**Hand-over note: visit to a hirer of carton-packing machines**

The firm rents packing machines to seasonal food packers. Each hirer runs another carton size, and the pushers get reset by whoever is on shift. They need a double-acting pneumatic cylinder whose forward stroke the user can shorten. They and their machine builders take 3,000 a year.

**What it does**
- 50 mm bore, 100 mm stroke. The forward end point must be settable anywhere from full stroke down to none, to within 0.5 mm, and must stay put. The return end is fixed.
- It pushes a guided horizontal carriage of 60 kg at 500 mm/s against up to 600 N, at 6 bar. The machine has no stops or dampers of its own, so the cylinder must land this load at either end and at any setting.
- Supply is filtered, unoiled air, up to 10 bar.

**What it fits**
- ISO 15552 mountings: 206 mm between the mounting faces, four M8 threads on a 46.5 mm square and a 40 d11 centring boss at each end. Rod end M16 x 1.5, 32 mm long, its shoulder 37 mm from the front face with the rod in. Stroke tolerance +2/-0 mm.
- G1/4 parallel fittings, both on top.
- Their magnetic position switches, for T-slots 5.2 mm wide at the mouth and 6.5 mm inside. Cylinder and switches share a channel 72 mm square.
- 310 mm is free behind the rear mounting face.
- At most 3.5 kg, because one fitter holds it up while starting the screws.

**How it lives**
Two shifts a day in card dust, -10 to 60 °C, and nobody oils it. Between hires their workshop renews the seals with ordinary hand tools.

**Our side**
We have the usual shop of a pneumatics maker: machining, grinding, presswork, tube work, welding and assembly. Outside suppliers cover castings, forgings, extrusions, plastics, rubber, sintered parts, heat treatment, finishes and catalogue items.

**Design reasoning**

**Stopping a rod that is moving away**

The forward end point must move, and that decides the layout. A set screw through the rear cap would stop the piston's return, which is the wrong end. A collar on the front rod also limits only the return. A stop on the machine frame would do, but these machines have none. So I carry the rod out through the rear cap as well and hang the stop on its tail. As the rod advances, the stop is drawn against the rear nose.

The second rod costs area. π/4 × (50² - 20²) = 1,649 mm² gives 990 N at 6 bar, both ways, where a plain cylinder would push with 1,178 N. The task needs 600 N, so I can afford it. A 20 mm rod leaves a shoulder behind the M16 thread and runs in a stock bush.

A nut with a rubber face won't do as the stop. With the rod in, the tail's thread starts 110.4 mm behind the nose, because everything nearer must be smooth shank for the seals. For zero stroke the stop has to touch the nose from there. So it becomes a long sleeve that passes over the shank and is threaded only at its far end. The bumper's face stands 112 mm from that thread, just enough. The thread is M16 x 1.5, so 0.5 mm is a third of a turn; a collar pinned in a row of holes could only be set in steps. A thin nut jams against the sleeve's end and holds the setting.

The sleeve is aluminium, 45 mm across and 117 mm long. In steel it would add about 0.6 kg and use up the whole 3.5 kg. Its threaded end is steel, since it is reset often and takes the blow.

**Landing 60 kg**

With nearly 2 kg of rod and stop, the load brings ½ × 61.8 × 0.5² = 7.7 J. There are two cases.

At full stroke the bumper stays 4 mm clear of the nose, and air does the work. A 25 mm sleeve beside the piston enters a lip seal in the cap for the last 21 mm. The trapped air leaves only past a needle. The thrust adds 990 N × 21 mm = 21 J, and the ring round the sleeve sweeps 31 cm³, so the mean pressure must be about 9 bar. When nothing else resists the load, that works only if the exhaust already stands at some 4 bar, so the user must throttle it. A polyurethane buffer, 1.5 mm proud of each piston face, takes what is left, up to about 1 J.

With the stroke shortened by more than 21 mm the air cushion never closes, and the bumper is alone. I make it 17 mm deep, 12 mm of it sunk in the sleeve. If it yields 2.5 mm, it takes 7.7 + 2.5 = 10.2 J, so the peak is at least 2 × 10.2 J / 2.5 mm = 8.2 kN. Polyurethane stiffens as it yields, so I design for 9 kN. A ring of only 5 mm would be 3.4 times as stiff and nearly double the force.

That blow runs through the rod. A one-piece 20 mm bar has no shoulder to clamp a piston against, so there are two rods: the front one's stud passes through the piston stack and screws into the rear one, M12 x 1.25. At 10 bar the blow grows by about a tenth, to 9.9 kN. Tightening by torque can scatter by 30 %, so 28 N m, which gives 28 / (0.2 × 0.012) = 11.7 kN, could leave a joint with only 8.2 kN. It needs 35 N m: 14.6 kN, and 10.2 kN on the low side. At -10 °C the aluminium on the stud shrinks more than the steel and takes some 4 kN of that. But the stack gives about as much as the stud, so the blow unloads it by only half its force, 5 kN, and about 1 kN is left.

On the high side the preload is 19 kN, and 60 °C adds 5 kN. The aluminium cushion sleeves meet the rods on 117 mm² and bear 24,000 / 117 = 205 MPa, below the 240 MPa at which 6061-T6 yields. In the stud half the blow comes on top: 29,000 / 75 = 387 MPa in its 9.8 mm neck, some 420 MPa with the twist of tightening. C45, quenched and tempered, yields at 430 MPa, and 2 % is too little to spare on estimated loads. So before release the front rod, which carries the stud, must change to a stronger steel, such as 42CrMo4, which yields at about 750 MPa when quenched and tempered. The model still has plain C45 and 28 N m. Whether the joint stays shut is to be tested, also in the cold, when the bumper is harder. The rods are turned from ground bar, ground to 19.93 mm and hard chromed.

**Body, caps and one set of corners**

A round tube with tie rods would need brackets for the switches, out where they get knocked off. An extruded profile 64 mm square takes them in six sunk slots, and 3,000 barrels of 146 mm use 438 m a year, enough for our own die. The thinnest wall under pressure is 2 mm, beside the hollows under the top. At 10 bar that is 1 × 50 / (2 × 2) = 12.5 MPa, low for 6063-T6, which yields at about 170 MPa. The bore is honed and hard anodised, because the air brings no oil.

The standard puts the mounting threads on the 46.5 mm square, just where the cap screws want to be. So each screw carries an M8 thread inside its head and neck. The screws are cold headed, then drilled and tapped. At 6 N m each clamps with 3.75 kN. If the cylinder hangs by its rear face, the stop's blow pulls 2.25 kN on each.

The caps are die-cast in A380, 6,000 a year. One casting serves both ends, turned round, so port and needle swap sides. Casting wants even walls, so pockets core both faces. The large, deep ones open outward, where they add no dead air to the cushion. Boss, spigot, bores and seal grooves are turned, because draft would spoil them.

Each nose holds an oil-filled bronze bush, 20 x 25 x 20 mm, with an O-ring and a wiper outside it. An acetal band guides the piston, over the magnet ring that trips the switches. Two nitrile U-cups stand back to back. The G1/4 port narrows to an 8 mm throat. At 500 mm/s air passes it at 1,649 × 0.5 / 50 = 16 m/s, which throttles little. There are two hoses, and the only cables are those of the customer's switches.

**Putting it together, and opening it again**

1. Bushes are pressed into the caps from the barrel side, on a sizing mandrel. Seals, needles and their retainers follow.
2. The dressed piston, buffers and cushion sleeves are stacked on the front rod's stud, and the rear rod clamps them.
3. The greased rod group goes into the barrel, the caps slide over the rods, and eight screws close them.
4. The stop is screwed on and its nut jammed; the rod nut and the label follow. Each cylinder is leak tested at 10 bar.

For new seals the stop and the rod nut come off, then the caps, with an 8 mm key and spanners. The cap screws, the needles' retainers and the rod joint have medium thread locker, which hand tools undo. Whoever opens the rod joint must close it with fresh locker and a torque wrench set to 35 N m. A rolled-in cap would have fewer pieces but couldn't be reopened.

**Against the brief**

- 600 N at 6 bar: met at rest, 990 N less seal friction. On the move that leaves (990 - 600) / 165 = 2.4 bar for back pressure in the exhaust; whether 500 mm/s is reached with it is to be tested.
- Stroke 100 mm, +2/-0: 100.4 mm as built; how far the buffers yield under thrust is to be tested.
- Forward end settable from full to none: met, the sleeve has 104.4 mm of travel.
- Setting within 0.5 mm: the thread allows it. Repeatability is to be tested, since the bumper gives an estimated 0.4 mm under thrust, and that changes with air pressure. So is the lock nut's hold under repeated blows.
- Landing 60 kg at 500 mm/s: to be tested, on the air cushions and on the bumper.
- 10 bar: met for the barrel, at 12.5 MPa of about 170. Caps and seals are to be tested, also under the cushion's short peaks, which can pass 10 bar.
- Mountings, rod end and ports: met. The faces are 206 mm apart, with M8 threads on a 46.5 mm square; the M16 x 1.5 rod end is 32 mm long, its shoulder 37 mm out; both G1/4 ports are on top. The boss is 39.8 mm, within 40 d11 (39.76 to 39.92 mm).
- Switches: the slots have the given widths and are 6 mm deep; switching is to be tested.
- 72 mm channel: met for the cylinder, 64.2 mm over the port pads; that leaves nearly 4 mm a side for whatever stands out of the switch slots.
- 310 mm behind the rear face: met, 275.4 mm with the rod in.
- 3.5 kg: met by estimate, about 3 kg from the volumes.
- Dust, -10 to 60 °C, no oiling: to be tested for life, and for how hard the bumper gets in the cold.
- Seals renewed with hand tools: met, with keys of 2.5, 3 and 8 mm, spanners of 17, 24 and 30 mm and a torque wrench.

I accept some weak spots. Going from full stroke to none takes 70 turns. On a shortened stroke the load rebounds a little before it settles. Without air, only seal friction holds the load.

One I don't accept: the gap between bumper and rear nose closes with full thrust, just where people reset the stop. The machine must guard tail and stop, as it must the carriage, and let people reach them only once the air is dumped; the instructions packed with each cylinder must demand that of the machine builders, and its label must tell whoever resets the stop to dump the air first. Neither wording is in the model yet, and the builders have still to confirm the guard.

design.py (build123d, millimetres) builds the pieces and their assembly, and ends with product, the parts list, where each made piece names the folder of its shop programs. Its other words: bodies: what moves as one, the first standing still; joins: how the copies of a body hold; joints: a tree, each at 0 in the pose drawn; after: joints that move first; holds_by: the pair that keeps a setting, or hand, or load; flexible: thin and springy; stops: copies that meet at the end of a range; order: each copy with the way it comes from, and how far; show: about six seconds of the product at work; stands: false if it is held, hung or bolted down; mounted: what a wall, door or bench holds; comes_out: pulls right out; yearly: how many are made in a year; spec: the ratings, loads, sizes and flows of such a product; drives: what moves each axis; tools: tool points with their payload; tolerances: datums, sizes and fits that matter, by piece. Part 1 of 2:

FILE: design.py
"""Double-acting ISO 15552 profile cylinder, 50 bore x 100 stroke, with a through rod and an adjustable stop on the advance."""

from math import cos, pi, radians, tan

from build123d import *


# ---- The cylinder, to ISO 15552
BORE = 50
STROKE = 100
OVERTRAVEL = 0.4  # keeps the stroke within +2/-0 whatever the pieces' tolerances
TRAVEL = STROKE + OVERTRAVEL
BODY_LENGTH = 106 + STROKE
SQUARE = 64
SCREW_SQUARE = 46.5  # ISO 15552 mounting square TG
CORNER_R = (SQUARE - SCREW_SQUARE) / 2
ROD_STANDOUT = 37  # ISO 15552 WH: shoulder to cap face with the rod in
WORKING_BAR, HIGHEST_BAR = 6, 10
EDGE = 0.3
LEAD = 0.5
DRILL_POINT = 118

# ---- End cap: z = 0 on the barrel's end, nose toward +z, ports toward +y
CAP_LENGTH = 30
DRAFT = 1
BOSS_D, BOSS_LENGTH = 39.8, 11  # ISO 15552 centring boss B, 40 d11 both bare and painted
NOSE_D, NOSE_LENGTH = 37.5, 27
NOSE_TIP = CAP_LENGTH + NOSE_LENGTH
SLOT_FLOOR = 26
RIB_WIDTH, RIB_LENGTH = 13, 9.5
CHANNEL_WIDTH = 8
CAST_R = 1
PAD_WIDTH, PAD_LENGTH, PAD_R = 40, 24, 2.5  # holds the 19 mm sealing face of an ISO 16030 port
PAD_TOP = SQUARE / 2 + 0.2
SPIGOT_D, SPIGOT_LENGTH = BORE - 0.06, 6
CAP_RING_D, CAP_RING_CORD, CAP_RING_WIDTH, CAP_RING_Z = 47, 2, 2.65, -2.8
POCKET_D, POCKET_END = 26, 23  # air pocket between cushion seal and bush; its rim backs the seal's whole heel
MOUTH_D, RIM_EDGE = 28, 0.2  # the mouth lets the trapped air into the seal's lips
CUSHION_GROOVE_D, CUSHION_GROOVE_Z, CUSHION_GROOVE = 31, -4, 4.15
BUSH_D, BUSH_LENGTH = 25, 20  # H7 seat of an ISO 2795 sintered bush, which passes through the pocket
BUSH_PRESS, BUSH_BORE = 0.04, 20.05  # r7 and E7 as bought; pressed in on a sizing mandrel, it closes to 20.02 and leaves the rod 0.05 of play
BUSH_END = POCKET_END + BUSH_LENGTH
LAND_D = 20.6
ROD_RING_D, ROD_RING_CORD, ROD_RING_ROOT, ROD_RING_WIDTH, ROD_RING_Z = 19.5, 2.5, 24.4, 3.15, 46.5  # a moving seal: a tenth of squeeze, packed with grease
WIPER_D, WIPER_Z, WIPER_GROOVE, WIPER_MOUTH = 28, 50, 5, 24.3  # housing of a 20 x 28 wiper
WIPER_BODY, WIPER_LENGTH = 4.5, 6
POCKET_WALL, POCKET_RIB, POCKET_R, POCKET_DRAFT, FLOOR_R = 1.8, 2, 1.6, 4, 0.6  # pockets in both faces even out the walls
BOSS_GAP, TOP_WALL, MIDDLE_RIB_X = 0.9, 3, 2
FACE_DEPTH, NEEDLE_SIDE_DEPTH = 6.5, 12
CORE_DEPTH, CORE_DRAFT, SIDE_WALL = 16, 2.4, 1.5  # the deep pockets open outward, and add no dead air to the cushion
PIN_CIRCLE, PIN_D, PIN_DEPTH, PIN_DRAFT = 39.4, 4.6, 15, 2.5  # only small holes core the spigot's thick ring
PINS, PIN_ARC = 11, 260  # they leave the top to port and needle
TOP_PINS = ((-1, 19.3, 5.2, 20), (9.8, 17.2, 4.4, 10))  # x, y, diameter and depth of those between needle and port, and in front of the port
SEAT_POCKET_FROM, SEAT_POCKET_TO, SEAT_POCKET_DEPTH = 6, 16, 4  # shallow in front of port and needle
RIB_POCKET_LENGTH, RIB_POCKET_DEPTH = 8, 6.5
HEAD_BORE, SHANK_BORE, SCREW_SEAT = 13.5, 10.5, 22.5  # the counterbore ends short of the port's thread
PORT_X, PORT_Z = 9, 14
PORT_D, PORT_PITCH, PORT_THREAD = 13.16, 1.337, 11  # G1/4 to ISO 228
PORT_DRILL, PORT_THROAT = 11.8, 8
PORT_DEPTH, THROAT_END = 14, 3
NEEDLE_X, NEEDLE_Z = -PORT_X, 11
RETAINER_D, KEY_HOLE = 10, 3.6
RETAINER_PITCH, RETAINER_LENGTH, RETAINER_TAP_DEPTH = 0.5, 4, 3.2  # M10 x 0.5
RETAINER_THREAD, RETAINER_FOOT_D = 2.4, 9.3  # its plain foot is screwed down on the cap's ledge
RETAINER_AF, KEY_HOLE_DEPTH = 3.05, 1  # for a 3 mm key; the needle's key turns freely in it
NEEDLE_BORE, NEEDLE_BORE_DEPTH, NEEDLE_PILOT, NEEDLE_PILOT_DEPTH = 7, 9.5, 6.8, 10
NEEDLE_THREAD, NEEDLE_PITCH, NEEDLE_TAP_DEPTH, NEEDLE_DRILL_DEPTH = 5, 0.5, 16.1, 19
SEAT_D, SEAT_END = 2.5, 7.5
BYPASS_D, BYPASS_X, BYPASS_Y = 2, -10.2, 15.4  # from the chamber to the needle
BYPASS_LEAD_D, BYPASS_LEAD = 3.6, 12  # cored ahead of the drill

# ---- Barrel: z = 0 at its middle
BARREL_LENGTH = BODY_LENGTH - 2 * CAP_LENGTH
SLOT_PITCH, SLOT_MOUTH = 22, 5.2
SLOT_WIDTH, SLOT_LIP = 6.5, 1.5  # T-slot for 6.5 mm cylinder switches
FLUTE_PITCH, FLUTE_DEPTH = 35, 0.9
TOP_FLUTE_R, SIDE_FLUTE_R = 2, 1
PROFILE_R = 0.4
HOLLOW_FROM, HOLLOW_TO, HOLLOW_WALL, HOLLOW_R = 5, 16.5, 2, 1.2
BORE_LEAD, LEAD_ANGLE = 1.2, 25
BARREL_TAP_DEPTH = 18
LABEL_LENGTH, LABEL_WIDTH, LABEL_THICK, LABEL_R, LABEL_X = 50, 30, 0.1, 2, 3

# ---- Cap screw: z = 0 under the head; head and sleeve carry the ISO 15552 mounting thread M8
SCREW_D, SCREW_PITCH, SCREW_DRILL = 8, 1.25, 6.8
SCREW_LENGTH, SCREW_PLAIN = 38, 20.5
HEAD_D, HEAD_LENGTH, HEAD_EDGE = 13, 7, 0.2
BODY_D, BODY_REACH = 10, 18  # the sleeve round the mounting thread
SOCKET_AF, SOCKET_DEPTH = 8.1, 4.5  # for an 8 mm key
MOUNT_DEPTH, MOUNT_DRILL_DEPTH = 20.5, 22.5

# ---- Piston: z = 0 at its middle
PISTON_REACH = BARREL_LENGTH - 2 * SPIGOT_LENGTH - TRAVEL  # over its two buffers
BUFFER_D, BUFFER_BORE, BUFFER_THICK, BUFFER_PROUD = 36, 27.5, 5, 1.5
BUFFER_FLANGE_BORE, BUFFER_FLANGE = 23.2, 2  # pinched under the cushion sleeve's shoulder
VENTS, VENT_WIDTH, VENT_DEPTH, VENT_DRAFT = 4, 2.5, 1.5, 10  # let the air past a buffer that lies on the cap
PISTON_LENGTH = PISTON_REACH - 2 * BUFFER_PROUD
PISTON_WEB = PISTON_REACH - 2 * BUFFER_THICK
PISTON_D, PISTON_END_D = 49.4, 47.5
DISH_D, LIP_RELIEF = BUFFER_D + 1, 0.3  # room for the buffer to bulge; the lips fall away, so that no blow reaches them
CUP_ROOT, CUP_GROOVE, CUP_LENGTH, CUP_Z = 40, 7.5, 7, 6  # housing of a 50 x 40 x 7 U-cup
BAND_ROOT, BAND_GROOVE = 47, 9
BAND_D, BAND_WIDTH, BAND_GAP, BAND_SCARF = BORE - 0.1, BAND_GROOVE - 0.2, 2, 45
MAGNET_D, MAGNET_ROOT, MAGNET_WIDTH, MAGNET_GROOVE, MAGNET_SPLIT = 46, 38, 5, 5.3, 0.5
STUD_BORE = 14
STUD_RING_CORD, STUD_RING_SEAT, STUD_RING_DEPTH = 2, 17.2, 2.7
CUSHION_D, CUSHION_LENGTH, CUSHION_TIP_D, CUSHION_TAPER = 25, 32, 22.5, 4
CUSHION_NECK_D, CUSHION_NECK = BUFFER_FLANGE_BORE - 0.2, BUFFER_FLANGE - 0.2
STACK = PISTON_WEB + 2 * CUSHION_LENGTH

# ---- Rods: z = 0 on the cushion sleeve, +z outward
ROD_SIZE = 20
ROD_D = ROD_SIZE - 0.07  # ground size; the middle of 20 f7 once chromed
SHANK_LENGTH = BODY_LENGTH / 2 + ROD_STANDOUT + TRAVEL / 2 - STACK / 2
NECK_D, NECK_LENGTH, NECK_LEAD, ROD_AF = 19.4, 8, 1, 17
THREAD_D, THREAD_PITCH, THREAD_LENGTH, THREAD_LEAD = 16, 1.5, 32, 1.2  # ISO 15552 rod end M16 x 1.5
RELIEF_DEPTH, RELIEF_WIDTH = 1.1, 3.15
STUD_D, PILOT_LENGTH = STUD_BORE - 0.03, 5
JOINT_D, JOINT_PITCH, JOINT_LENGTH, JOINT_DRILL = 12, 1.25, 18, 10.8
PILOT_DEPTH, JOINT_TAP_DEPTH, JOINT_DRILL_DEPTH = 6, 26, 29
CENTRE_D = 4  # 60 degree centre hole
NUT_AF, NUT_THICK, NUT_GAP = 24, 8, 2  # thin nut M16 x 1.5 to ISO 8675

# ---- Stop: z = 0 between bumper and sleeve, +z away from the cap
SLEEVE_D, SLEEVE_LENGTH, SLEEVE_CHAMFER = 45, 117, 1.5
SLEEVE_BORE = 25  # as wide as the nose's mouth
BUMPER_THICK, BUMPER_GAP, BUMPER_R = 5, 4, 1.5
BUMPER_SEAT, BUMPER_SPIGOT = 39, 12  # wider than the nose, and down on the seat's floor: the whole depth takes the blow
BARB_D, BARB_Z, BARB_GROOVE_D, BARB_GROOVE_Z, BARB_GROOVE = 40.2, 9.1, 40.6, 9, 2.65
FLANGE_D, FLANGE_THICK = 42, 4
SPANNER_D, SPANNER_AF, SPANNER_LENGTH = 32, 30, 10
PLUG_D, PLUG_LENGTH = 27, 31  # M27 x 1.5
PLUG_THREAD_DEPTH, PLUG_MINOR, PLUG_BORE_DEPTH = 34, 25.4, 38
PLUG_BORE, SETTING_THREAD = 21, 24  # the plug passes over the chromed shank
END_LENGTH = FLANGE_THICK + SPANNER_LENGTH
ADJUSTMENT = TRAVEL + BUMPER_GAP
LONG_THREAD = NOSE_LENGTH + BUMPER_GAP + BUMPER_THICK + SLEEVE_LENGTH + END_LENGTH + NUT_THICK - ROD_STANDOUT

# ---- Cushion needle: z = 0 on its head, tip toward -z
NEEDLE_HEAD_D, NEEDLE_HEAD = NEEDLE_BORE - 0.1, 3.8
NEEDLE_RING_D, NEEDLE_RING_CORD, NEEDLE_RING_ROOT, NEEDLE_RING_WIDTH = 4.5, 1.5, 4.6, 2
NEEDLE_NECK_D, NEEDLE_NECK, NEEDLE_THREAD_END = 4.3, 1.1, 9.8
STEM_D, TIP_D, TIP_ANGLE = 3, 1.5, 15
KEY_AF, KEY_DEPTH, KEY_DRILL, KEY_DRILL_DEPTH = 2.55, 2.2, 2.5, 2.7  # for a 2.5 mm key
NEEDLE_TURNS = 3
NEEDLE_LIFT = NEEDLE_TURNS * NEEDLE_PITCH

# ---- How the screwed parts stand about the axis, in degrees from upright
ROD_TURN, NUT_TURN, STOP_TURN = 53, 25, 20


def point_length(d, angle=DRILL_POINT):
    """Height of the cone that a drill of this diameter leaves."""
    return d / 2 / tan(radians(angle / 2))


def taper_length(large_d, small_d, half_angle):
    return (large_d - small_d) / 2 / tan(radians(half_angle))


SEAT_DEPTH = NEEDLE_DRILL_DEPTH + point_length(NEEDLE_THREAD - NEEDLE_PITCH - SEAT_D)
STEM_END = SEAT_DEPTH - RETAINER_LENGTH - NEEDLE_LIFT - taper_length(STEM_D, SEAT_D, TIP_ANGLE)
NEEDLE_LENGTH = STEM_END + taper_length(STEM_D, TIP_D, TIP_ANGLE)
CORNERS = [(x * SCREW_SQUARE / 2, y * SCREW_SQUARE / 2) for x, y in ((1, 1), (-1, 1), (-1, -1), (1, -1))]
SLOTTED_SIDES = (0, 180, 270)
UP = (Align.CENTER, Align.CENTER, Align.MIN)
DOWN = (Align.CENTER, Align.CENTER, Align.MAX)


def half_section(*points):
    """A round piece's half section through (diameter, z) points, to be revolved about z."""
    with BuildSketch(Plane.XZ) as section:
        with BuildLine():
            Polyline(*[(d / 2, z) for d, z in points], close=True)
        make_face()
    return section.sketch


def groove(inner_d, outer_d, start, width):
    return half_section((inner_d, start), (outer_d, start), (outer_d, start + width), (inner_d, start + width))


def drilling(*steps, point=DRILL_POINT):
    """The half section of a stepped hole from z = 0 down: (diameter, depth) for each step, ending in a drill's point."""
    points, top = [(0, 0)], 0
    for d, depth in steps:
        points += [(d, -top), (d, -depth)]
        top = depth
    return half_section(*points, (0, -top - point_length(steps[-1][0], point)))


def sharp_corners(sketch):
    """The vertices at which two edges of a sketch meet at an angle."""
    def heading(edge, vertex):
        return edge % (0 if (edge @ 0 - Vector(vertex)).length < 1e-5 else 1)

    meeting = {v: [e for e in sketch.edges() if e.distance_to(v) < 1e-5] for v in sketch.vertices()}
    return [v for v, edges in meeting.items() if len(edges) == 2 and abs(heading(edges[0], v).dot(heading(edges[1], v))) < 0.999]


# ---------------------------------------------------------------- barrel
def barrel_section(bore):
    """The extruded profile: six switch slots, eight flutes, four screw channels and two hollows under the top."""
    with BuildSketch() as slots:
        with GridLocations(0, SLOT_PITCH, 1, 2):
            with Locations((SLOT_FLOOR, 0)):
                Rectangle(SQUARE / 2 - SLOT_LIP - SLOT_FLOOR, SLOT_WIDTH, align=(Align.MIN, Align.CENTER))
                Rectangle(SQUARE / 2, SLOT_MOUTH, align=(Align.MIN, Align.CENTER))
    with BuildSketch() as hollow:
        Polygon((HOLLOW_FROM, 0), (HOLLOW_TO, 0), (HOLLOW_TO, SQUARE / 2 - HOLLOW_WALL), (HOLLOW_FROM, SQUARE / 2 - HOLLOW_WALL), align=None)
        Circle(BORE / 2 + HOLLOW_WALL, mode=Mode.SUBTRACT)
        Rectangle(SQUARE, BORE / 2, mode=Mode.SUBTRACT)
        fillet(hollow.vertices(), HOLLOW_R)
        mirror(about=Plane.YZ)
    with BuildSketch() as section:
        RectangleRounded(SQUARE, SQUARE, CORNER_R)
        for side in SLOTTED_SIDES:
            add(slots.sketch, rotation=side, mode=Mode.SUBTRACT)
        for side, r in [(90, TOP_FLUTE_R), *[(side, SIDE_FLUTE_R) for side in SLOTTED_SIDES]]:
            with PolarLocations(SQUARE / 2 + r - FLUTE_DEPTH, 1, side):
                with GridLocations(0, FLUTE_PITCH, 1, 2):
                    Circle(r, mode=Mode.SUBTRACT)
        fillet(sharp_corners(section.sketch), PROFILE_R)
        add(hollow.sketch, mode=Mode.SUBTRACT)
        Circle(bore / 2, mode=Mode.SUBTRACT)
        with Locations(*CORNERS):
            Circle(SCREW_DRILL / 2, mode=Mode.SUBTRACT)
    return section.sketch


def make_barrel():
    end = BARREL_LENGTH / 2
    mouth = BORE + 2 * BORE_LEAD * tan(radians(LEAD_ANGLE))
    with BuildPart() as barrel:
        extrude(barrel_section(BORE), amount=end, dir=(0, 0, 1))
        revolve(half_section((0, end), (mouth, end), (BORE, end - BORE_LEAD), (0, end - BORE_LEAD)), mode=Mode.SUBTRACT)
        with Locations(*[(x, y, end) for x, y in CORNERS]):
            CounterSinkHole(SCREW_D / 2, SCREW_D / 2 + EDGE, BARREL_TAP_DEPTH, 90)
        mirror(about=Plane.XY)
    return barrel.part


def make_label():
    with BuildPart() as label:
        with BuildSketch():
            RectangleRounded(LABEL_LENGTH, LABEL_WIDTH, LABEL_R)
        extrude(amount=LABEL_THICK)
    return label.part


# ---------------------------------------------------------------- end cap
def cap_block(stock=0):
    """The cap's drafted block: four lobes round the screws, sunk sides, and ramped ribs that carry on the barrel's slots."""
    with BuildSketch(Plane.XY.offset(-stock)) as lobed:
        Rectangle(2 * SLOT_FLOOR, 2 * SLOT_FLOOR)
        Rectangle(SCREW_SQUARE, SQUARE / 2, align=(Align.CENTER, Align.MIN))
        with Locations(*CORNERS):
            Circle(CORNER_R)
        fillet(sharp_corners(lobed.sketch_local), CAST_R)
    with BuildSketch(Plane.XY.offset(-stock)) as slotted:
        RectangleRounded(SQUARE, SQUARE, CORNER_R)
        with Locations(*[Rot(0, 0, side) * Pos(SLOT_FLOOR, 0) for side in SLOTTED_SIDES]):
            with GridLocations(0, RIB_WIDTH + CHANNEL_WIDTH, 1, 2):
                Rectangle(SQUARE / 2, CHANNEL_WIDTH, align=(Align.MIN, Align.CENTER), mode=Mode.SUBTRACT)
        fillet(sharp_corners(slotted.sketch_local), CAST_R)
    with BuildSketch(Plane.XY.offset(-stock)) as ramp:
        Rectangle(SQUARE + 2 * (RIB_LENGTH + stock), SQUARE + 2 * (RIB_LENGTH + stock))
    with BuildPart() as ribs:
        extrude(slotted.sketch, amount=PAD_LENGTH)
        draft(ribs.faces().filter_by(Plane.XY, reverse=True), Plane.XY.offset(-stock), DRAFT)
        extrude(ramp.sketch, amount=PAD_LENGTH, taper=45, mode=Mode.INTERSECT)
    with BuildPart() as block:
        extrude(lobed.sketch, amount=CAP_LENGTH + 2 * stock)
        draft(block.faces().filter_by(Plane.XY, reverse=True), Plane.XY.offset(-stock), DRAFT)
        add(ribs.part)
    return block.part


def cap_pad(top, stock=0):
    """The flat pad round port and needle."""
    flare = PAD_LENGTH * tan(radians(2 * DRAFT))
    with BuildPart() as pad:
        with BuildSketch(Plane.XZ.offset(-top)) as outline:
            Polygon((-PAD_WIDTH / 2, -stock), (PAD_WIDTH / 2, -stock), (PAD_WIDTH / 2 - flare, PAD_LENGTH), (flare - PAD_WIDTH / 2, PAD_LENGTH), align=None)
            fillet(outline.vertices().group_by(Axis.Y)[-1], PAD_R)
        extrude(amount=top - SLOT_FLOOR)
    return pad.part


def cored_pocket(mouth, face, depth, angle):
    """A drafted pocket with a rounded floor, depth along z from the face at that height; the core stands 1 out of the face."""
    way = 1 if depth > 0 else -1
    with BuildPart() as pocket:
        extrude(Pos(0, 0, face - way) * mouth, amount=abs(depth) + 1, dir=(0, 0, way))
        draft(pocket.faces().filter_by(Plane.XY, reverse=True), Plane((0, 0, face - way), z_dir=(0, 0, way)), angle)
        fillet(pocket.faces().sort_by(Axis((0, 0, 0), (0, 0, way)))[-1].edges(), FLOOR_R)
    return pocket.part


def spigot_holes():
    """A ring of small cored holes; one of them leads to the bypass."""
    with BuildSketch() as ring:
        with PolarLocations(PIN_CIRCLE / 2, PINS, 270 - PIN_ARC / 2, PIN_ARC, endpoint=True):
            Circle(PIN_D / 2)
    holes = [cored_pocket(mouth, -SPIGOT_LENGTH, PIN_DEPTH, PIN_DRAFT) for mouth in ring.faces()]
    for x, y, d, depth in (*TOP_PINS, (BYPASS_X, BYPASS_Y, BYPASS_LEAD_D, BYPASS_LEAD)):
        with BuildSketch() as mouth:
            with Locations((x, y)):
                Circle(d / 2)
        holes.append(cored_pocket(mouth.sketch, -SPIGOT_LENGTH, depth, PIN_DRAFT))
    return holes


def barrel_side_pockets():
    """Outside the O-ring: a pocket in the middle of each side, and two shallow ones under the pad."""
    inner, outer = BORE / 2 + POCKET_WALL - LEAD, SQUARE / 2 - POCKET_WALL
    with BuildSketch() as under_pad:
        with Locations((SEAT_POCKET_FROM, outer)):
            Rectangle(SEAT_POCKET_TO - SEAT_POCKET_FROM, SQUARE / 4, align=(Align.MIN, Align.MAX))
        Circle(inner, mode=Mode.SUBTRACT)
        fillet(under_pad.vertices(), POCKET_R)
        mirror(about=Plane.YZ)
    with BuildSketch() as in_sides:
        with PolarLocations((inner + outer) / 2, 4):
            SlotOverall(RIB_POCKET_LENGTH, outer - inner, rotation=90)
    return [*[cored_pocket(mouth, 0, SEAT_POCKET_DEPTH, POCKET_DRAFT) for mouth in under_pad.faces()], *[cored_pocket(mouth, 0, RIB_POCKET_DEPTH, POCKET_DRAFT) for mouth in in_sides.faces()]]


def nose_side_pockets():
    """Eight pockets round the boss, with ribs to the screws and the sides: six deep ones, and two that stop short of port and needle."""
    side = SLOT_FLOOR - CAP_LENGTH * tan(radians(DRAFT)) - SIDE_WALL
    with BuildSketch() as mouths:
        with Locations((0, -side)):
            Rectangle(2 * side, side + SQUARE / 2 - TOP_WALL, align=(Align.CENTER, Align.MIN))
        Circle(BOSS_D / 2 + BOSS_GAP, mode=Mode.SUBTRACT)
        with Locations(*CORNERS):
            Circle(HEAD_BORE / 2 + POCKET_WALL, mode=Mode.SUBTRACT)
        for diagonal in (45, -45):
            Rectangle(2 * SQUARE, POCKET_RIB, rotation=diagonal, mode=Mode.SUBTRACT)
        with Locations((MIDDLE_RIB_X, 0)):
            Rectangle(POCKET_RIB, SQUARE, align=(Align.CENTER, Align.MIN), mode=Mode.SUBTRACT)
        with Locations(*[Rot(0, 0, angle) for angle in SLOTTED_SIDES]):
            Rectangle(SQUARE, POCKET_RIB, align=(Align.MIN, Align.CENTER), mode=Mode.SUBTRACT)
        fillet(mouths.vertices(), POCKET_R)
    *deep, left, right = mouths.faces().sort_by(Axis.Y)
    behind_needle, behind_port = ShapeList([left, right]).sort_by(Axis.X)
    return [cored_pocket(behind_needle, CAP_LENGTH, -NEEDLE_SIDE_DEPTH, POCKET_DRAFT), cored_pocket(behind_port, CAP_LENGTH, -FACE_DEPTH, POCKET_DRAFT),
            *[cored_pocket(mouth, CAP_LENGTH, -CORE_DEPTH, CORE_DRAFT) for mouth in deep]]


def nose_profile():
    boss_end = CAP_LENGTH + BOSS_LENGTH
    return [(NOSE_D - 2 * LEAD, NOSE_TIP), (NOSE_D, NOSE_TIP - LEAD), (NOSE_D, boss_end + LEAD), (BOSS_D, boss_end + LEAD - (BOSS_D - NOSE_D) / 2), (BOSS_D, CAP_LENGTH)]


def spigot_profile():
    return [(SPIGOT_D - 2 * LEAD, -SPIGOT_LENGTH), (SPIGOT_D, LEAD - SPIGOT_LENGTH), (SPIGOT_D, 0)]


def cap_bore_profile():
    rim, lip = CUSHION_GROOVE_Z + CUSHION_GROOVE, WIPER_Z + WIPER_GROOVE
    return [(MOUTH_D + 2 * EDGE, -SPIGOT_LENGTH), (MOUTH_D, EDGE - SPIGOT_LENGTH), (MOUTH_D, rim + RIM_EDGE - (MOUTH_D - POCKET_D) / 2), (POCKET_D, rim + RIM_EDGE),
            (POCKET_D, POCKET_END - 1), (BUSH_D, POCKET_END), (BUSH_D, BUSH_END),
            (LAND_D + 2 * EDGE, BUSH_END), (LAND_D, BUSH_END + EDGE), (LAND_D, lip), (WIPER_MOUTH, lip), (WIPER_MOUTH, NOSE_TIP - EDGE), (WIPER_MOUTH + 2 * EDGE, NOSE_TIP)]


def make_end_cap():
    def from_pad(x, z):
        return Plane((x, PAD_TOP, z), x_dir=(1, 0, 0), z_dir=(0, 1, 0))

    with BuildPart() as cap:
        add(cap_block())
        add(cap_pad(PAD_TOP))
        revolve(half_section((0, NOSE_TIP), *nose_profile(), (0, CAP_LENGTH)))
        revolve(half_section((0, -SPIGOT_LENGTH), *spigot_profile(), (0, 0)))
        add(barrel_side_pockets(), mode=Mode.SUBTRACT)
        add(spigot_holes(), mode=Mode.SUBTRACT)
        add(nose_side_pockets(), mode=Mode.SUBTRACT)
        # Rod bore and seal grooves
        revolve(half_section((0, -SPIGOT_LENGTH), *cap_bore_profile(), (0, NOSE_TIP)), mode=Mode.SUBTRACT)
        revolve(groove(CAP_RING_D, BORE + 1, CAP_RING_Z - CAP_RING_WIDTH / 2, CAP_RING_WIDTH), mode=Mode.SUBTRACT)
        revolve(groove(0, CUSHION_GROOVE_D, CUSHION_GROOVE_Z, CUSHION_GROOVE), mode=Mode.SUBTRACT)
        revolve(groove(0, ROD_RING_ROOT, ROD_RING_Z - ROD_RING_WIDTH / 2, ROD_RING_WIDTH), mode=Mode.SUBTRACT)
        revolve(groove(0, WIPER_D, WIPER_Z, WIPER_GROOVE), mode=Mode.SUBTRACT)
        # Screw holes
        with Locations(*[(x, y, CAP_LENGTH) for x, y in CORNERS]):
            CounterBoreHole(SHANK_BORE / 2, HEAD_BORE / 2, CAP_LENGTH - SCREW_SEAT, CAP_LENGTH)
            Cone(HEAD_BORE / 2, HEAD_BORE / 2 + EDGE, EDGE, align=DOWN, mode=Mode.SUBTRACT)
        # Port, with its throat into the pocket
        port = from_pad(PORT_X, PORT_Z)
        revolve(port * drilling((PORT_D, PORT_THREAD), (PORT_DRILL, PORT_DEPTH), (PORT_THROAT, PAD_TOP - THROAT_END)), Axis(port.origin, port.z_dir), mode=Mode.SUBTRACT)
        # Needle: retainer's thread and ledge, seal bore, thread and valve seat
        needle = from_pad(NEEDLE_X, NEEDLE_Z)
        axis = Axis(needle.origin, needle.z_dir)
        revolve(needle * drilling((RETAINER_D, RETAINER_TAP_DEPTH), (RETAINER_D - RETAINER_PITCH, RETAINER_LENGTH), (NEEDLE_BORE, NEEDLE_BORE_DEPTH), (NEEDLE_PILOT, NEEDLE_PILOT_DEPTH),
                                  (NEEDLE_THREAD, NEEDLE_TAP_DEPTH), (NEEDLE_THREAD - NEEDLE_PITCH, NEEDLE_DRILL_DEPTH)), axis, mode=Mode.SUBTRACT)
        revolve(needle * drilling((SEAT_D, PAD_TOP - SEAT_END)), axis, mode=Mode.SUBTRACT)
        with Locations(needle):
            Cone(RETAINER_D / 2, RETAINER_D / 2 + RIM_EDGE, RIM_EDGE, align=DOWN, mode=Mode.SUBTRACT)
            with Locations((0, 0, -RETAINER_LENGTH)):
                Cone(NEEDLE_BORE / 2, NEEDLE_BORE / 2 + EDGE, EDGE, align=DOWN, mode=Mode.SUBTRACT)
        with Locations((BYPASS_X, BYPASS_Y, -SPIGOT_LENGTH)):
            Cylinder(BYPASS_D / 2, SPIGOT_LENGTH + NEEDLE_Z, align=UP, mode=Mode.SUBTRACT)
    return cap.part


def make_cap_screw():
    with BuildPart() as screw:
        Cylinder(HEAD_D / 2, HEAD_LENGTH, align=UP)
        fillet(screw.edges().group_by(Axis.Z)[-1], LEAD)
        fillet(screw.edges().group_by(Axis.Z)[0], HEAD_EDGE)
        Cylinder(BODY_D / 2, BODY_REACH, align=DOWN)
        chamfer(screw.edges().group_by(Axis.Z)[0], LEAD)
        Cylinder(SCREW_D / 2, SCREW_LENGTH, align=DOWN)
        chamfer(screw.edges().group_by(Axis.Z)[0], 2 * LEAD)
        with BuildSketch(Plane.XY.offset(HEAD_LENGTH)):
            RegularPolygon(SOCKET_AF / 2, 6, major_radius=False)
        extrude(amount=-SOCKET_DEPTH, mode=Mode.SUBTRACT)
        revolve(Pos(0, 0, HEAD_LENGTH) * drilling((SCREW_D, MOUNT_DEPTH), (SCREW_DRILL, MOUNT_DRILL_DEPTH)), mode=Mode.SUBTRACT)
    return screw.part


def needle_profile():
    root = NEEDLE_THREAD - 2 * LEAD
    return [(TIP_D, -NEEDLE_LENGTH), (STEM_D, -STEM_END), (STEM_D, -NEEDLE_THREAD_END), (root, -NEEDLE_THREAD_END), (NEEDLE_THREAD, LEAD - NEEDLE_THREAD_END),
            (NEEDLE_THREAD, -NEEDLE_HEAD), (NEEDLE_HEAD_D - 2 * EDGE, -NEEDLE_HEAD), (NEEDLE_HEAD_D, EDGE - NEEDLE_HEAD), (NEEDLE_HEAD_D, 0)]


def make_needle():
    with BuildPart() as needle:
        revolve(half_section((0, -NEEDLE_LENGTH), *needle_profile(), (0, 0)))
        chamfer(needle.edges().group_by(Axis.Z)[-1], EDGE)
        revolve(groove(NEEDLE_NECK_D, NEEDLE_BORE, -NEEDLE_HEAD - NEEDLE_NECK, NEEDLE_NECK), mode=Mode.SUBTRACT)
        revolve(groove(NEEDLE_RING_ROOT, NEEDLE_BORE, -(NEEDLE_HEAD + NEEDLE_RING_WIDTH) / 2, NEEDLE_RING_WIDTH), mode=Mode.SUBTRACT)
        revolve(drilling((KEY_DRILL, KEY_DRILL_DEPTH)), mode=Mode.SUBTRACT)
        with BuildSketch():
            RegularPolygon(KEY_AF / 2, 6, major_radius=False)
        extrude(amount=-KEY_DEPTH, mode=Mode.SUBTRACT)
    return needle.part


def retainer_profile():
    """From the foot up to the top, which lies flush with the pad."""
    crest = RETAINER_LENGTH - RETAINER_THREAD
    return [(RETAINER_FOOT_D, 0), (RETAINER_FOOT_D, crest - (RETAINER_D - RETAINER_FOOT_D) / 2), (RETAINER_D, crest), (RETAINER_D, RETAINER_LENGTH - EDGE), (RETAINER_D - 2 * EDGE, RETAINER_LENGTH)]


def make_retainer():
    """A screwed plug that stops the needle; its hexagon lies under a round mouth."""
    with BuildPart() as retainer:
        revolve(half_section((0, 0), *retainer_profile(), (0, RETAINER_LENGTH)))
        with Locations((0, 0, RETAINER_LENGTH)):
            CounterSinkHole(KEY_HOLE / 2, KEY_HOLE / 2 + RIM_EDGE, KEY_HOLE_DEPTH, 90)
        with BuildSketch():
            RegularPolygon(RETAINER_AF / 2, 6, major_radius=False)
        extrude(amount=RETAINER_LENGTH, mode=Mode.SUBTRACT)
    return retainer.part


# ---------------------------------------------------------------- piston and rods
def dish_profile():
    """The buffer's seat in each face of the piston, from the face inward."""
    face = PISTON_LENGTH / 2
    return [(DISH_D + 2 * EDGE, face), (DISH_D, face - EDGE), (DISH_D, PISTON_WEB / 2)]


def lip_profile():
    """The lip that keeps a U-cup in, from the piston's face outward."""
    face = PISTON_LENGTH / 2
    return [(CUP_ROOT, face), (PISTON_END_D - 2 * EDGE, face - LIP_RELIEF), (PISTON_END_D, face - LIP_RELIEF - EDGE)]


def make_piston():
    floor = PISTON_WEB / 2
    with BuildPart() as piston:
        revolve(half_section((STUD_BORE, 0), (PISTON_D, 0), (PISTON_D, CUP_Z), (PISTON_END_D, CUP_Z), *lip_profile()[::-1], *dish_profile(), (STUD_BORE + 2 * EDGE, floor), (STUD_BORE, floor - EDGE)))
        revolve(groove(CUP_ROOT, BORE, CUP_Z, CUP_GROOVE), mode=Mode.SUBTRACT)
        mirror(about=Plane.XY)
        revolve(groove(BAND_ROOT, BORE, -BAND_GROOVE / 2, BAND_GROOVE), mode=Mode.SUBTRACT)
        revolve(groove(MAGNET_ROOT, BORE, -MAGNET_GROOVE / 2, MAGNET_GROOVE), mode=Mode.SUBTRACT)
        with Locations((0, 0, floor)):
            CounterSinkHole(STUD_RING_SEAT / 2, STUD_RING_SEAT / 2 + EDGE, STUD_RING_DEPTH, 90)
    return piston.part


def buffer_profile():
    """From the bore of the flange, over the face, to the outside of the foot."""
    lean = 2 * tan(radians(DRAFT))
    return [(BUFFER_FLANGE_BORE, 0), (BUFFER_FLANGE_BORE + lean * BUFFER_FLANGE, BUFFER_FLANGE), (BUFFER_BORE, BUFFER_FLANGE), (BUFFER_BORE + lean * (BUFFER_THICK - BUFFER_FLANGE), BUFFER_THICK),
            (BUFFER_D, BUFFER_THICK), (BUFFER_D - lean * BUFFER_THICK, 0)]


def make_buffer():
    """The elastic end stop in each face of the piston; z = 0 on its seat."""
    with BuildPart() as buffer:
        revolve(half_section(*buffer_profile()))
        with BuildSketch(*[Plane.XZ.rotated((0, 0, 360 / VENTS * (n + 0.5))) for n in range(VENTS)]):
            with Locations((0, BUFFER_THICK)):
                Trapezoid(VENT_WIDTH, VENT_DEPTH, 90 - VENT_DRAFT, rotation=180, align=(Align.CENTER, Align.MIN))
        extrude(amount=BUFFER_D, mode=Mode.SUBTRACT)
    return buffer.part


def make_guide_band():
    with BuildPart() as band:
        revolve(groove(BAND_ROOT, BAND_D, -BAND_WIDTH / 2, BAND_WIDTH))
        with BuildSketch(Plane.ZX):
            Rectangle(BAND_GAP, 2 * BAND_WIDTH, rotation=BAND_SCARF)
        extrude(amount=BORE, mode=Mode.SUBTRACT)
    return band.part


def cushion_profile():
    return [(CUSHION_TIP_D, CUSHION_LENGTH), (CUSHION_D, CUSHION_LENGTH - CUSHION_TAPER), (CUSHION_D, CUSHION_NECK)]


def cushion_neck_profile():
    return [(CUSHION_NECK_D - 2 * EDGE, 0), (CUSHION_NECK_D, EDGE), (CUSHION_NECK_D, CUSHION_NECK)]


def make_cushion_sleeve():
    with BuildPart() as sleeve:
        revolve(half_section((0, CUSHION_LENGTH), *cushion_profile(), *cushion_neck_profile()[::-1], (0, 0)))
        Hole(STUD_BORE / 2)
        chamfer([e for e in sleeve.edges().filter_by(GeomType.CIRCLE) if abs(e.radius - STUD_BORE / 2) < 0.01], LEAD)
    return sleeve.part


def rod_end_profile(thread_length, shank_d=ROD_D):
    """From the tip back to the shank: thread, shoulder, the neck that carries the flats, and a lead-in for the seals."""
    tip, neck = SHANK_LENGTH + thread_length, SHANK_LENGTH - NECK_LENGTH
    return [(THREAD_D - 2 * THREAD_LEAD, tip), (THREAD_D, tip - THREAD_LEAD), (THREAD_D, SHANK_LENGTH), (NECK_D - 2 * LEAD, SHANK_LENGTH), (NECK_D, SHANK_LENGTH - LEAD),
            (NECK_D, neck), (shank_d, neck - NECK_LEAD)]


def stud_profile(shank_d=ROD_D):
    """From the stud's tip up to the shank: joint thread, the seat of the piston stack, and the clamping shoulder."""
    pilot = -STACK - PILOT_LENGTH
    tip = pilot - JOINT_LENGTH
    return [(JOINT_D - 2, tip), (JOINT_D, tip + 1), (JOINT_D, pilot), (STUD_D - 2 * LEAD, pilot), (STUD_D, pilot + 2 * LEAD), (STUD_D, 0), (shank_d - 2 * EDGE, 0), (shank_d, EDGE)]


def rod_blank(thread_length):
    """What both rods share: shank, spanner flats and threaded end."""
    with BuildPart() as rod:
        revolve(half_section((0, SHANK_LENGTH + thread_length), *rod_end_profile(thread_length), (ROD_D, EDGE), (ROD_D - 2 * EDGE, 0), (0, 0)))
        revolve(groove(THREAD_D - 2 * RELIEF_DEPTH, ROD_SIZE, SHANK_LENGTH, RELIEF_WIDTH), mode=Mode.SUBTRACT)
        with Locations((0, 0, SHANK_LENGTH - NECK_LENGTH)):
            with GridLocations(0, ROD_AF + ROD_SIZE, 1, 2):
                Box(ROD_SIZE, ROD_SIZE, NECK_LENGTH, align=UP, mode=Mode.SUBTRACT)
    return rod.part


def make_front_rod():
    stud = stud_profile()[:-2]
    tip = stud[0][1]
    with BuildPart() as rod:
        add(rod_blank(THREAD_LENGTH))
        revolve(half_section((0, tip + point_length(CENTRE_D, 60)), (CENTRE_D, tip), *stud, (0, 0)))
        revolve(groove(JOINT_D - 2 * RELIEF_DEPTH, ROD_SIZE, tip + JOINT_LENGTH - RELIEF_WIDTH, RELIEF_WIDTH), mode=Mode.SUBTRACT)
    return rod.part


def make_rear_rod():
    tip = SHANK_LENGTH + LONG_THREAD
    with BuildPart() as rod:
        add(rod_blank(LONG_THREAD))
        revolve(half_section((0, tip), (CENTRE_D, tip), (0, tip - point_length(CENTRE_D, 60))), mode=Mode.SUBTRACT)
        revolve(Rot(0, 180, 0) * drilling((STUD_BORE, PILOT_DEPTH), (JOINT_D, JOINT_TAP_DEPTH), (JOINT_DRILL, JOINT_DRILL_DEPTH)), mode=Mode.SUBTRACT)
        Cone(STUD_BORE / 2 + LEAD, STUD_BORE / 2, LEAD, align=UP, mode=Mode.SUBTRACT)
    return rod.part


# ---------------------------------------------------------------- stop
def make_stop_sleeve():
    with BuildPart() as sleeve:
        Cylinder(SLEEVE_D / 2, SLEEVE_LENGTH, align=UP)
        chamfer(sleeve.edges().group_by(Axis.Z)[-1], SLEEVE_CHAMFER)
        chamfer(sleeve.edges().group_by(Axis.Z)[0], EDGE)
        Hole(SLEEVE_BORE / 2)
        with Locations(Rot(180, 0, 0)):
            CounterSinkHole(BUMPER_SEAT / 2, BUMPER_SEAT / 2 + 2 * LEAD, BUMPER_SPIGOT, 90)
        revolve(groove(0, BARB_GROOVE_D, BARB_GROOVE_Z, BARB_GROOVE), mode=Mode.SUBTRACT)
        with Locations((0, 0, SLEEVE_LENGTH)):
            Cylinder(PLUG_MINOR / 2, PLUG_BORE_DEPTH, align=DOWN, mode=Mode.SUBTRACT)
            CounterSinkHole(PLUG_D / 2, PLUG_D / 2 + LEAD, PLUG_THREAD_DEPTH, 90)
    return sleeve.part


def spanner_profile():
    return [(SPANNER_D - 2, END_LENGTH), (SPANNER_D, END_LENGTH - 1), (SPANNER_D, FLANGE_THICK), (FLANGE_D - 2 * LEAD, FLANGE_THICK), (FLANGE_D, FLANGE_THICK - LEAD)]


def plug_profile():
    return [(PLUG_D - 2 * THREAD_LEAD, -PLUG_LENGTH), (PLUG_D, THREAD_LEAD - PLUG_LENGTH), (PLUG_D, 0), (FLANGE_D - 2 * EDGE, 0), (FLANGE_D, EDGE)]


def plug_bore_profile():
    floor = END_LENGTH - SETTING_THREAD
    return [(PLUG_BORE + 2 * EDGE, -PLUG_LENGTH), (PLUG_BORE, EDGE - PLUG_LENGTH), (PLUG_BORE, floor), (THREAD_D + 2 * EDGE, floor), (THREAD_D, floor + EDGE)]


def make_sleeve_end():
    with BuildPart() as end:
        revolve(half_section((THREAD_D, END_LENGTH), *spanner_profile(), *plug_profile()[::-1], *plug_bore_profile()))
        chamfer(end.edges().group_by(Axis.Z)[-1].sort_by(SortBy.RADIUS)[0], EDGE)
        revolve(groove(PLUG_D - 2 * RELIEF_DEPTH, FLANGE_D, -RELIEF_WIDTH, RELIEF_WIDTH), mode=Mode.SUBTRACT)
        with BuildSketch(Plane.XY.offset(FLANGE_THICK)):
            Circle(FLANGE_D / 2)
            Rectangle(SPANNER_AF, SPANNER_AF, mode=Mode.SUBTRACT)
        extrude(amount=SPANNER_LENGTH, mode=Mode.SUBTRACT)
    return end.part


def make_bumper():
    """A deep ring, most of it sunk in the sleeve, where its barb snaps into a groove."""
    lean = 2 * tan(radians(DRAFT))
    with BuildPart() as bumper:
        revolve(half_section((SLEEVE_BORE, -BUMPER_THICK), (SLEEVE_D - lean * BUMPER_THICK, -BUMPER_THICK), (SLEEVE_D, 0), (BUMPER_SEAT, 0), (BUMPER_SEAT - lean * BARB_Z, BARB_Z),
                             (BARB_D, BARB_Z + EDGE), (BUMPER_SEAT - 1, BUMPER_SPIGOT), (SLEEVE_BORE + lean * (BUMPER_THICK + BUMPER_SPIGOT), BUMPER_SPIGOT)))
        fillet(bumper.edges().group_by(Axis.Z)[0].sort_by(SortBy.RADIUS)[-1], BUMPER_R)
    return bumper.part


# ---------------------------------------------------------------- bought parts; seals are drawn free, before they are squeezed
def make_nut():
    corners = NUT_AF / cos(radians(30))
    bevel = (corners - NUT_AF) / 2 * tan(radians(30))
    with BuildPart() as nut:
        with BuildSketch():
            RegularPolygon(NUT_AF / 2, 6, major_radius=False)
        extrude(amount=NUT_THICK)
        revolve(half_section((THREAD_D, 0), (NUT_AF - 0.5, 0), (corners + 0.5, bevel + EDGE), (corners + 0.5, NUT_THICK - bevel - EDGE), (NUT_AF - 0.5, NUT_THICK), (THREAD_D, NUT_THICK)), mode=Mode.INTERSECT)
    return nut.part


def make_o_ring(bore, cord):
    with BuildPart() as ring:
        Torus((bore + cord) / 2, cord / 2)
    return ring.part


def make_bush():
    with BuildPart() as bush:
        revolve(groove(BUSH_BORE, BUSH_D + BUSH_PRESS, 0, BUSH_LENGTH))
        chamfer(bush.edges().filter_by(GeomType.CIRCLE), LEAD)
    return bush.part


def make_magnet():
    with BuildPart() as magnet:
        revolve(groove(MAGNET_ROOT, MAGNET_D, -MAGNET_WIDTH / 2, MAGNET_WIDTH))
        Box(MAGNET_SPLIT, MAGNET_D, MAGNET_D, align=(Align.CENTER, Align.MAX, Align.CENTER), mode=Mode.SUBTRACT)
    return magnet.part


def make_u_cup():
    """Heel on z = 0, lips open toward the pressure at +z."""
    middle = (BORE + CUP_ROOT) / 2
    with BuildPart() as cup:
        revolve(half_section((CUP_ROOT, 0), (BORE - 0.6, 0), (BORE - 0.4, 2), (BORE + 0.8, CUP_LENGTH - 0.7), (BORE, CUP_LENGTH), (BORE - 1.8, CUP_LENGTH), (middle + 1, 2.5), (middle - 1, 2.5),
                             (CUP_ROOT + 2, CUP_LENGTH), (CUP_ROOT, CUP_LENGTH), (CUP_ROOT - 0.6, CUP_LENGTH - 0.7), (CUP_ROOT, 2)))
    return cup.part


def make_wiper():
    """One scraping lip in the nose's mouth; it traps no air, and the room behind it holds grease."""
    body, tip = WIPER_BODY, WIPER_LENGTH
    with BuildPart() as wiper:
        revolve(half_section((ROD_SIZE + 1.5, 0), (WIPER_D, 0), (WIPER_D + 0.5, 0.6), (WIPER_D, body), (WIPER_MOUTH - 0.3, body), (ROD_SIZE + 1.6, tip), (ROD_SIZE - 0.5, tip),
                             (ROD_SIZE + 1.5, body - 1)))
    return wiper.part


def make_cushion_seal():
    """Its lip points at the piston (z = 0): trapped air shuts it on the sleeve, and air from the port lifts it."""
    body = CUSHION_GROOVE - 0.15
    with BuildPart() as seal:
        revolve(half_section((CUSHION_D, 0), (CUSHION_D + 1.6, 0), (CUSHION_D + 3, 2), (CUSHION_GROOVE_D - 2, 0), (CUSHION_GROOVE_D, 0), (CUSHION_GROOVE_D + 0.4, 0.6), (CUSHION_GROOVE_D, body),
                             (CUSHION_D + 1.6, body), (CUSHION_D - 0.6, 0.6)))
    return seal.part


# ---------------------------------------------------------------- places: the axis lies along x, the rod is fully out
AXIS_Z = SQUARE / 2
PISTON_X = TRAVEL / 2
SLEEVE_X = BODY_LENGTH / 2 + NOSE_LENGTH + BUMPER_GAP + BUMPER_THICK
NEEDLE_TOP = PAD_TOP - RETAINER_LENGTH - NEEDLE_LIFT / 2  # half open


def forward(x, turn=0):
    """On the axis at x, with the piece's z toward the front and its y upward, then turned about the axis."""
    return Pos(x, 0, AXIS_Z) * Rot(turn, 0, 0) * Plane.YZ.location


def rearward(x, turn=0):
    return Pos(x, 0, AXIS_Z) * Rot(turn, 0, 0) * Rot(0, 0, 180) * Plane.YZ.location


CAPS = [forward(BARREL_LENGTH / 2), rearward(-BARREL_LENGTH / 2)]
PISTON_SIDES = [forward(PISTON_X), rearward(PISTON_X)]


def upright(cap, x, y, z):
    """A place in a cap, with the piece's z out of the port face."""
    return cap * Pos(x, y, z) * Rot(-90, 0, 0)

if __name__ == "__main__":
    end_cap, cap_screw, needle, retainer, cushion_sleeve = make_end_cap(), make_cap_screw(), make_needle(), make_retainer(), make_cushion_sleeve()
    bush, wiper, cushion_seal, u_cup, nut, buffer = make_bush(), make_wiper(), make_cushion_seal(), make_u_cup(), make_nut(), make_buffer()
    cap_ring, rod_ring, needle_ring = make_o_ring(CAP_RING_D, CAP_RING_CORD), make_o_ring(ROD_RING_D, ROD_RING_CORD), make_o_ring(NEEDLE_RING_D, NEEDLE_RING_CORD)
    assembly = Compound(children=[
        forward(0) * make_barrel(),  # Barrel-1
        Location((LABEL_X, 0, SQUARE)) * make_label(),  # Label-1
        *[cap * end_cap for cap in CAPS],  # End cap
        *[cap * Pos(x, y, SCREW_SEAT) * cap_screw for cap in CAPS for x, y in CORNERS],  # Cap screw
        *[cap * Pos(0, 0, POCKET_END) * bush for cap in CAPS],  # Rod bush
        *[cap * Pos(0, 0, WIPER_Z + WIPER_GROOVE - WIPER_BODY) * wiper for cap in CAPS],  # Wiper
        *[cap * Pos(0, 0, ROD_RING_Z) * rod_ring for cap in CAPS],  # Rod O-ring
        *[cap * Pos(0, 0, CUSHION_GROOVE_Z) * cushion_seal for cap in CAPS],  # Cushion seal
        *[cap * Pos(0, 0, CAP_RING_Z) * cap_ring for cap in CAPS],  # Cap O-ring
        *[upright(cap, NEEDLE_X, NEEDLE_TOP, NEEDLE_Z) * needle for cap in CAPS],  # Cushion needle
        *[upright(cap, NEEDLE_X, NEEDLE_TOP - NEEDLE_HEAD / 2, NEEDLE_Z) * needle_ring for cap in CAPS],  # Needle O-ring
        *[upright(cap, NEEDLE_X, PAD_TOP - RETAINER_LENGTH, NEEDLE_Z) * retainer for cap in CAPS],  # Needle retainer
        forward(PISTON_X) * make_piston(),  # Piston-1
        forward(PISTON_X) * make_magnet(),  # Magnet ring-1
        forward(PISTON_X) * make_guide_band(),  # Guide band-1
        forward(PISTON_X + (PISTON_WEB - STUD_RING_DEPTH) / 2) * make_o_ring(STUD_BORE, STUD_RING_CORD),  # Piston O-ring-1
        *[side * Pos(0, 0, CUP_Z) * u_cup for side in PISTON_SIDES],  # Piston U-cup
        *[side * Pos(0, 0, PISTON_WEB / 2) * buffer for side in PISTON_SIDES],  # Piston buffer
        *[side * Pos(0, 0, PISTON_WEB / 2) * cushion_sleeve for side in PISTON_SIDES],  # Cushion sleeve
        forward(PISTON_X + STACK / 2, ROD_TURN) * make_front_rod(),  # Front rod-1
        rearward(PISTON_X - STACK / 2, ROD_TURN) * make_rear_rod(),  # Rear rod-1
        forward(PISTON_X + STACK / 2 + SHANK_LENGTH + NUT_GAP, NUT_TURN + 30) * nut,  # Rod nut-1
        rearward(-SLEEVE_X) * make_bumper(),  # Bumper-1
        rearward(-SLEEVE_X) * make_stop_sleeve(),  # Stop sleeve-1
        rearward(-SLEEVE_X - SLEEVE_LENGTH, STOP_TURN) * make_sleeve_end(),  # Sleeve end-1
        rearward(-SLEEVE_X - SLEEVE_LENGTH - END_LENGTH, STOP_TURN + 30) * nut,  # Lock nut-1
    ])


def thread(male, d, pitch, start, end):
    return {"male": male, "d": d, "pitch": pitch, "from": list(start), "to": list(end)}


def along_z(male, d, pitch, start, end):
    return thread(male, d, pitch, (0, 0, start), (0, 0, end))


def cap_steps(n, out):
    """Cap n is fitted out on the bench; out is the way that its nose points."""
    outward, inward = [out, 0, 0], [-out, 0, 0]
    return [
        {"group": f"needle {n}", "steps": [{"put": [f"Cushion needle-{n}"]}, {"put": [f"Needle O-ring-{n}"], "from": [0, 0, 1], "travel": 10}]},
        {"group": f"cap {n}", "steps": [
            {"put": [f"End cap-{n}"]},
            {"put": [f"Rod bush-{n}"], "from": inward, "travel": 60},
            {"put": [f"Rod O-ring-{n}"], "from": outward, "travel": 20},
            {"put": [f"Wiper-{n}"], "from": outward, "travel": 15},
            {"put": [f"Cushion seal-{n}"], "from": inward, "travel": 15},
            {"put": [f"Cap O-ring-{n}"], "from": inward, "travel": 15},
            {"put": [f"@needle {n}"], "from": [0, 0, 1], "travel": 30},
            {"put": [f"Needle retainer-{n}"], "from": [0, 0, 1], "travel": 10}]}]


AREA = pi / 4 * (BORE**2 - ROD_SIZE**2)
STOP_BLOW = 9000  # newtons between bumper and nose when the rated load lands at full speed
TIP = [BODY_LENGTH / 2 + ROD_STANDOUT + TRAVEL + THREAD_LENGTH, 0, AXIS_Z]
FULL_ADJUSTMENT = ADJUSTMENT / THREAD_PITCH * 360
HALF_STROKE_SETTING = (TRAVEL / 2 + BUMPER_GAP) / THREAD_PITCH * 360
NEEDLE_RANGE = [-NEEDLE_TURNS * 180, NEEDLE_TURNS * 180]
NEEDLES = [list(upright(cap, NEEDLE_X, NEEDLE_TOP, NEEDLE_Z).position) for cap in CAPS]
PORTS = [list(upright(cap, PORT_X, PAD_TOP - 2, PORT_Z).position) for cap in CAPS]
CHAMBERS = [[side * (BARREL_LENGTH / 2 - 15), 0, AXIS_Z + 18] for side in (1, -1)]
TRAPPED = [list((cap * Pos(0, -CUP_ROOT / 2, -SPIGOT_LENGTH - 2)).position) for cap in CAPS]
FRONT, REAR = [1, 0, 0], [-1, 0, 0]

# Supply: filtered air at 1 to 10 bar from an outside 5/2 valve, through two G1/4 ports. The rear port extends the rod and the front port retracts it;
# an outside dump valve is the stop. There is no cable or board: the piston's magnet trips switches that the user slides into the barrel's slots.
# Stopping: 60 kg at 500 mm/s bring 7.7 J. At the ends of the full stroke the air cushions take it, with the exhaust throttled to 4 bar or more, and the piston's buffers
# take up to 1 J that is left. On a shortened advance the bumper takes it alone: it yields 2.5 mm of its 17 at 9 kN, which stays under the preload of the rod joint.
# Bore, seals and rods are greased for life, and each cylinder is tested for leaks at 10 bar. The ports take parallel fittings that seal on the pad.
# The gap between bumper and rear nose closes with the full thrust: the machine that takes the cylinder must guard it.
product = {
    "name": "Pneumatic cylinder ISO 15552, 50 x 100, with adjustable advance",
    "yearly": 3000,
    "pieces": {
        "Barrel": {"folder": "barrel", "material": "aluminium 6063-T6", "finish": "anodised aluminium",
                   "threads": [thread(False, SCREW_D, SCREW_PITCH, (x, y, side * BARREL_LENGTH / 2), (x, y, side * (BARREL_LENGTH / 2 - BARREL_TAP_DEPTH))) for side in (1, -1) for x, y in CORNERS]},
        "Label": {"folder": "label", "material": "PET", "finish": "#e4e4e4 plastic"},
        "End cap": {"folder": "end_cap", "material": "aluminium A380", "finish": "#8b919a paint",
                    "threads": [thread(False, PORT_D, PORT_PITCH, (PORT_X, PAD_TOP, PORT_Z), (PORT_X, PAD_TOP - PORT_THREAD, PORT_Z)),
                                thread(False, RETAINER_D, RETAINER_PITCH, (NEEDLE_X, PAD_TOP, NEEDLE_Z), (NEEDLE_X, PAD_TOP - RETAINER_TAP_DEPTH, NEEDLE_Z)),
                                thread(False, NEEDLE_THREAD, NEEDLE_PITCH, (NEEDLE_X, PAD_TOP - NEEDLE_PILOT_DEPTH, NEEDLE_Z), (NEEDLE_X, PAD_TOP - NEEDLE_TAP_DEPTH, NEEDLE_Z))]},
        "Cap screw": {"folder": "cap_screw", "material": "bolt steel 23MnB4", "finish": "zinc steel",
                      "threads": [along_z(True, SCREW_D, SCREW_PITCH, -SCREW_PLAIN, -SCREW_LENGTH), along_z(False, SCREW_D, SCREW_PITCH, HEAD_LENGTH - SOCKET_DEPTH, HEAD_LENGTH - MOUNT_DEPTH)]},
        "Cushion needle": {"folder": "cushion_needle", "material": "brass C360", "finish": "brass",
                           "threads": [along_z(True, NEEDLE_THREAD, NEEDLE_PITCH, -NEEDLE_HEAD - NEEDLE_NECK, -NEEDLE_THREAD_END)]},
        "Needle retainer": {"folder": "needle_retainer", "material": "brass C360", "finish": "#bdb6b1 nickel",
                            "threads": [along_z(True, RETAINER_D, RETAINER_PITCH, RETAINER_LENGTH, RETAINER_LENGTH - RETAINER_THREAD)]},
        "Piston": {"folder": "piston", "material": "aluminium 6061-T6", "finish": "aluminium"},
        "Piston buffer": {"folder": "piston_buffer", "material": "TPU", "finish": "#c9cdcf plastic"},
        "Guide band": {"folder": "guide_band", "material": "acetal (POM)", "finish": "black plastic", "flexible": True},
        "Cushion sleeve": {"folder": "cushion_sleeve", "material": "aluminium 6061-T6", "finish": "aluminium"},
        "Front rod": {"folder": "front_rod", "material": "steel C45", "finish": "chrome",
                      "threads": [along_z(True, THREAD_D, THREAD_PITCH, SHANK_LENGTH + RELIEF_WIDTH, SHANK_LENGTH + THREAD_LENGTH),
                                  along_z(True, JOINT_D, JOINT_PITCH, -STACK - PILOT_LENGTH - RELIEF_WIDTH, -STACK - PILOT_LENGTH - JOINT_LENGTH)]},
        "Rear rod": {"folder": "rear_rod", "material": "steel C45", "finish": "chrome",
                     "threads": [along_z(True, THREAD_D, THREAD_PITCH, SHANK_LENGTH + RELIEF_WIDTH, SHANK_LENGTH + LONG_THREAD), along_z(False, JOINT_D, JOINT_PITCH, PILOT_DEPTH, JOINT_TAP_DEPTH)]},
        "Stop sleeve": {"folder": "stop_sleeve", "material": "aluminium 6063-T6", "finish": "#9c9c9b matt anodised aluminium",
                        "threads": [along_z(False, PLUG_D, THREAD_PITCH, SLEEVE_LENGTH, SLEEVE_LENGTH - PLUG_THREAD_DEPTH)]},
        "Sleeve end": {"folder": "sleeve_end", "material": "free-cutting steel 11SMnPb30", "finish": "#83857e zinc steel",
                       "threads": [along_z(True, PLUG_D, THREAD_PITCH, -RELIEF_WIDTH, -PLUG_LENGTH), along_z(False, THREAD_D, THREAD_PITCH, END_LENGTH, END_LENGTH - SETTING_THREAD)]},
        "Bumper": {"folder": "bumper", "material": "TPU", "finish": "#c9cdcf plastic"},
        "Rod nut": {"bought": "ISO4035 M16x1.5", "material": "steel", "finish": "#9f978e nickel"},  # sold in this fine pitch as ISO 8675
        "Lock nut": {"bought": "ISO4035 M16x1.5", "material": "steel", "finish": "#9f978e nickel"},  # sold in this fine pitch as ISO 8675
        "Rod bush": {"bought": "oil-filled sintered bronze bush 20 x 25 x 20, E7 / r7", "material": "sintered bronze", "finish": "bronze", "grams": 23},
        "Magnet ring": {"bought": "split magnet ring of rubber-bonded ferrite 38 x 46 x 5", "material": "rubber NBR", "finish": "#4a4038 rubber", "grams": 10},  # ferrite powder in nitrile
        "Piston U-cup": {"bought": "pneumatic U-cup piston seal NBR 50 x 40 x 7", "material": "rubber NBR", "finish": "black rubber", "grams": 4.5},
        "Wiper": {"bought": "single-lip rod wiper NBR 20 x 28 x 4.5/6", "material": "rubber NBR", "finish": "black rubber", "grams": 1.5},
        "Cushion seal": {"bought": "cushion lip seal NBR 25 x 31 x 4", "material": "rubber NBR", "finish": "black rubber", "grams": 1.3},
        "Cap O-ring": {"bought": f"ORING {CAP_RING_D}x{CAP_RING_CORD}", "material": "rubber NBR"},
        "Rod O-ring": {"bought": f"ORING {ROD_RING_D}x{ROD_RING_CORD}", "material": "rubber NBR"},
        "Piston O-ring": {"bought": f"ORING {STUD_BORE}x{STUD_RING_CORD}", "material": "rubber NBR"},
        "Needle O-ring": {"bought": f"ORING {NEEDLE_RING_D}x{NEEDLE_RING_CORD}", "material": "rubber NBR"},
    },
    "bodies": {
        "housing": ["Barrel-1"],
        # The rod nut only rides on its thread until the user jams it against the load's clevis
        "rod": ["Front rod-1", "Rear rod-1", "Piston-1", "Magnet ring-1", "Guide band-1", "Piston O-ring-1", "Piston U-cup-1", "Piston U-cup-2", "Piston buffer-1", "Piston buffer-2",
                "Cushion sleeve-1", "Cushion sleeve-2", "Rod nut-1"],
        "stop": ["Sleeve end-1", "Stop sleeve-1", "Bumper-1"],
        "lock nut": ["Lock nut-1"],
        "front needle": ["Cushion needle-1", "Needle O-ring-1"],
        "rear needle": ["Cushion needle-2", "Needle O-ring-2"],
    },
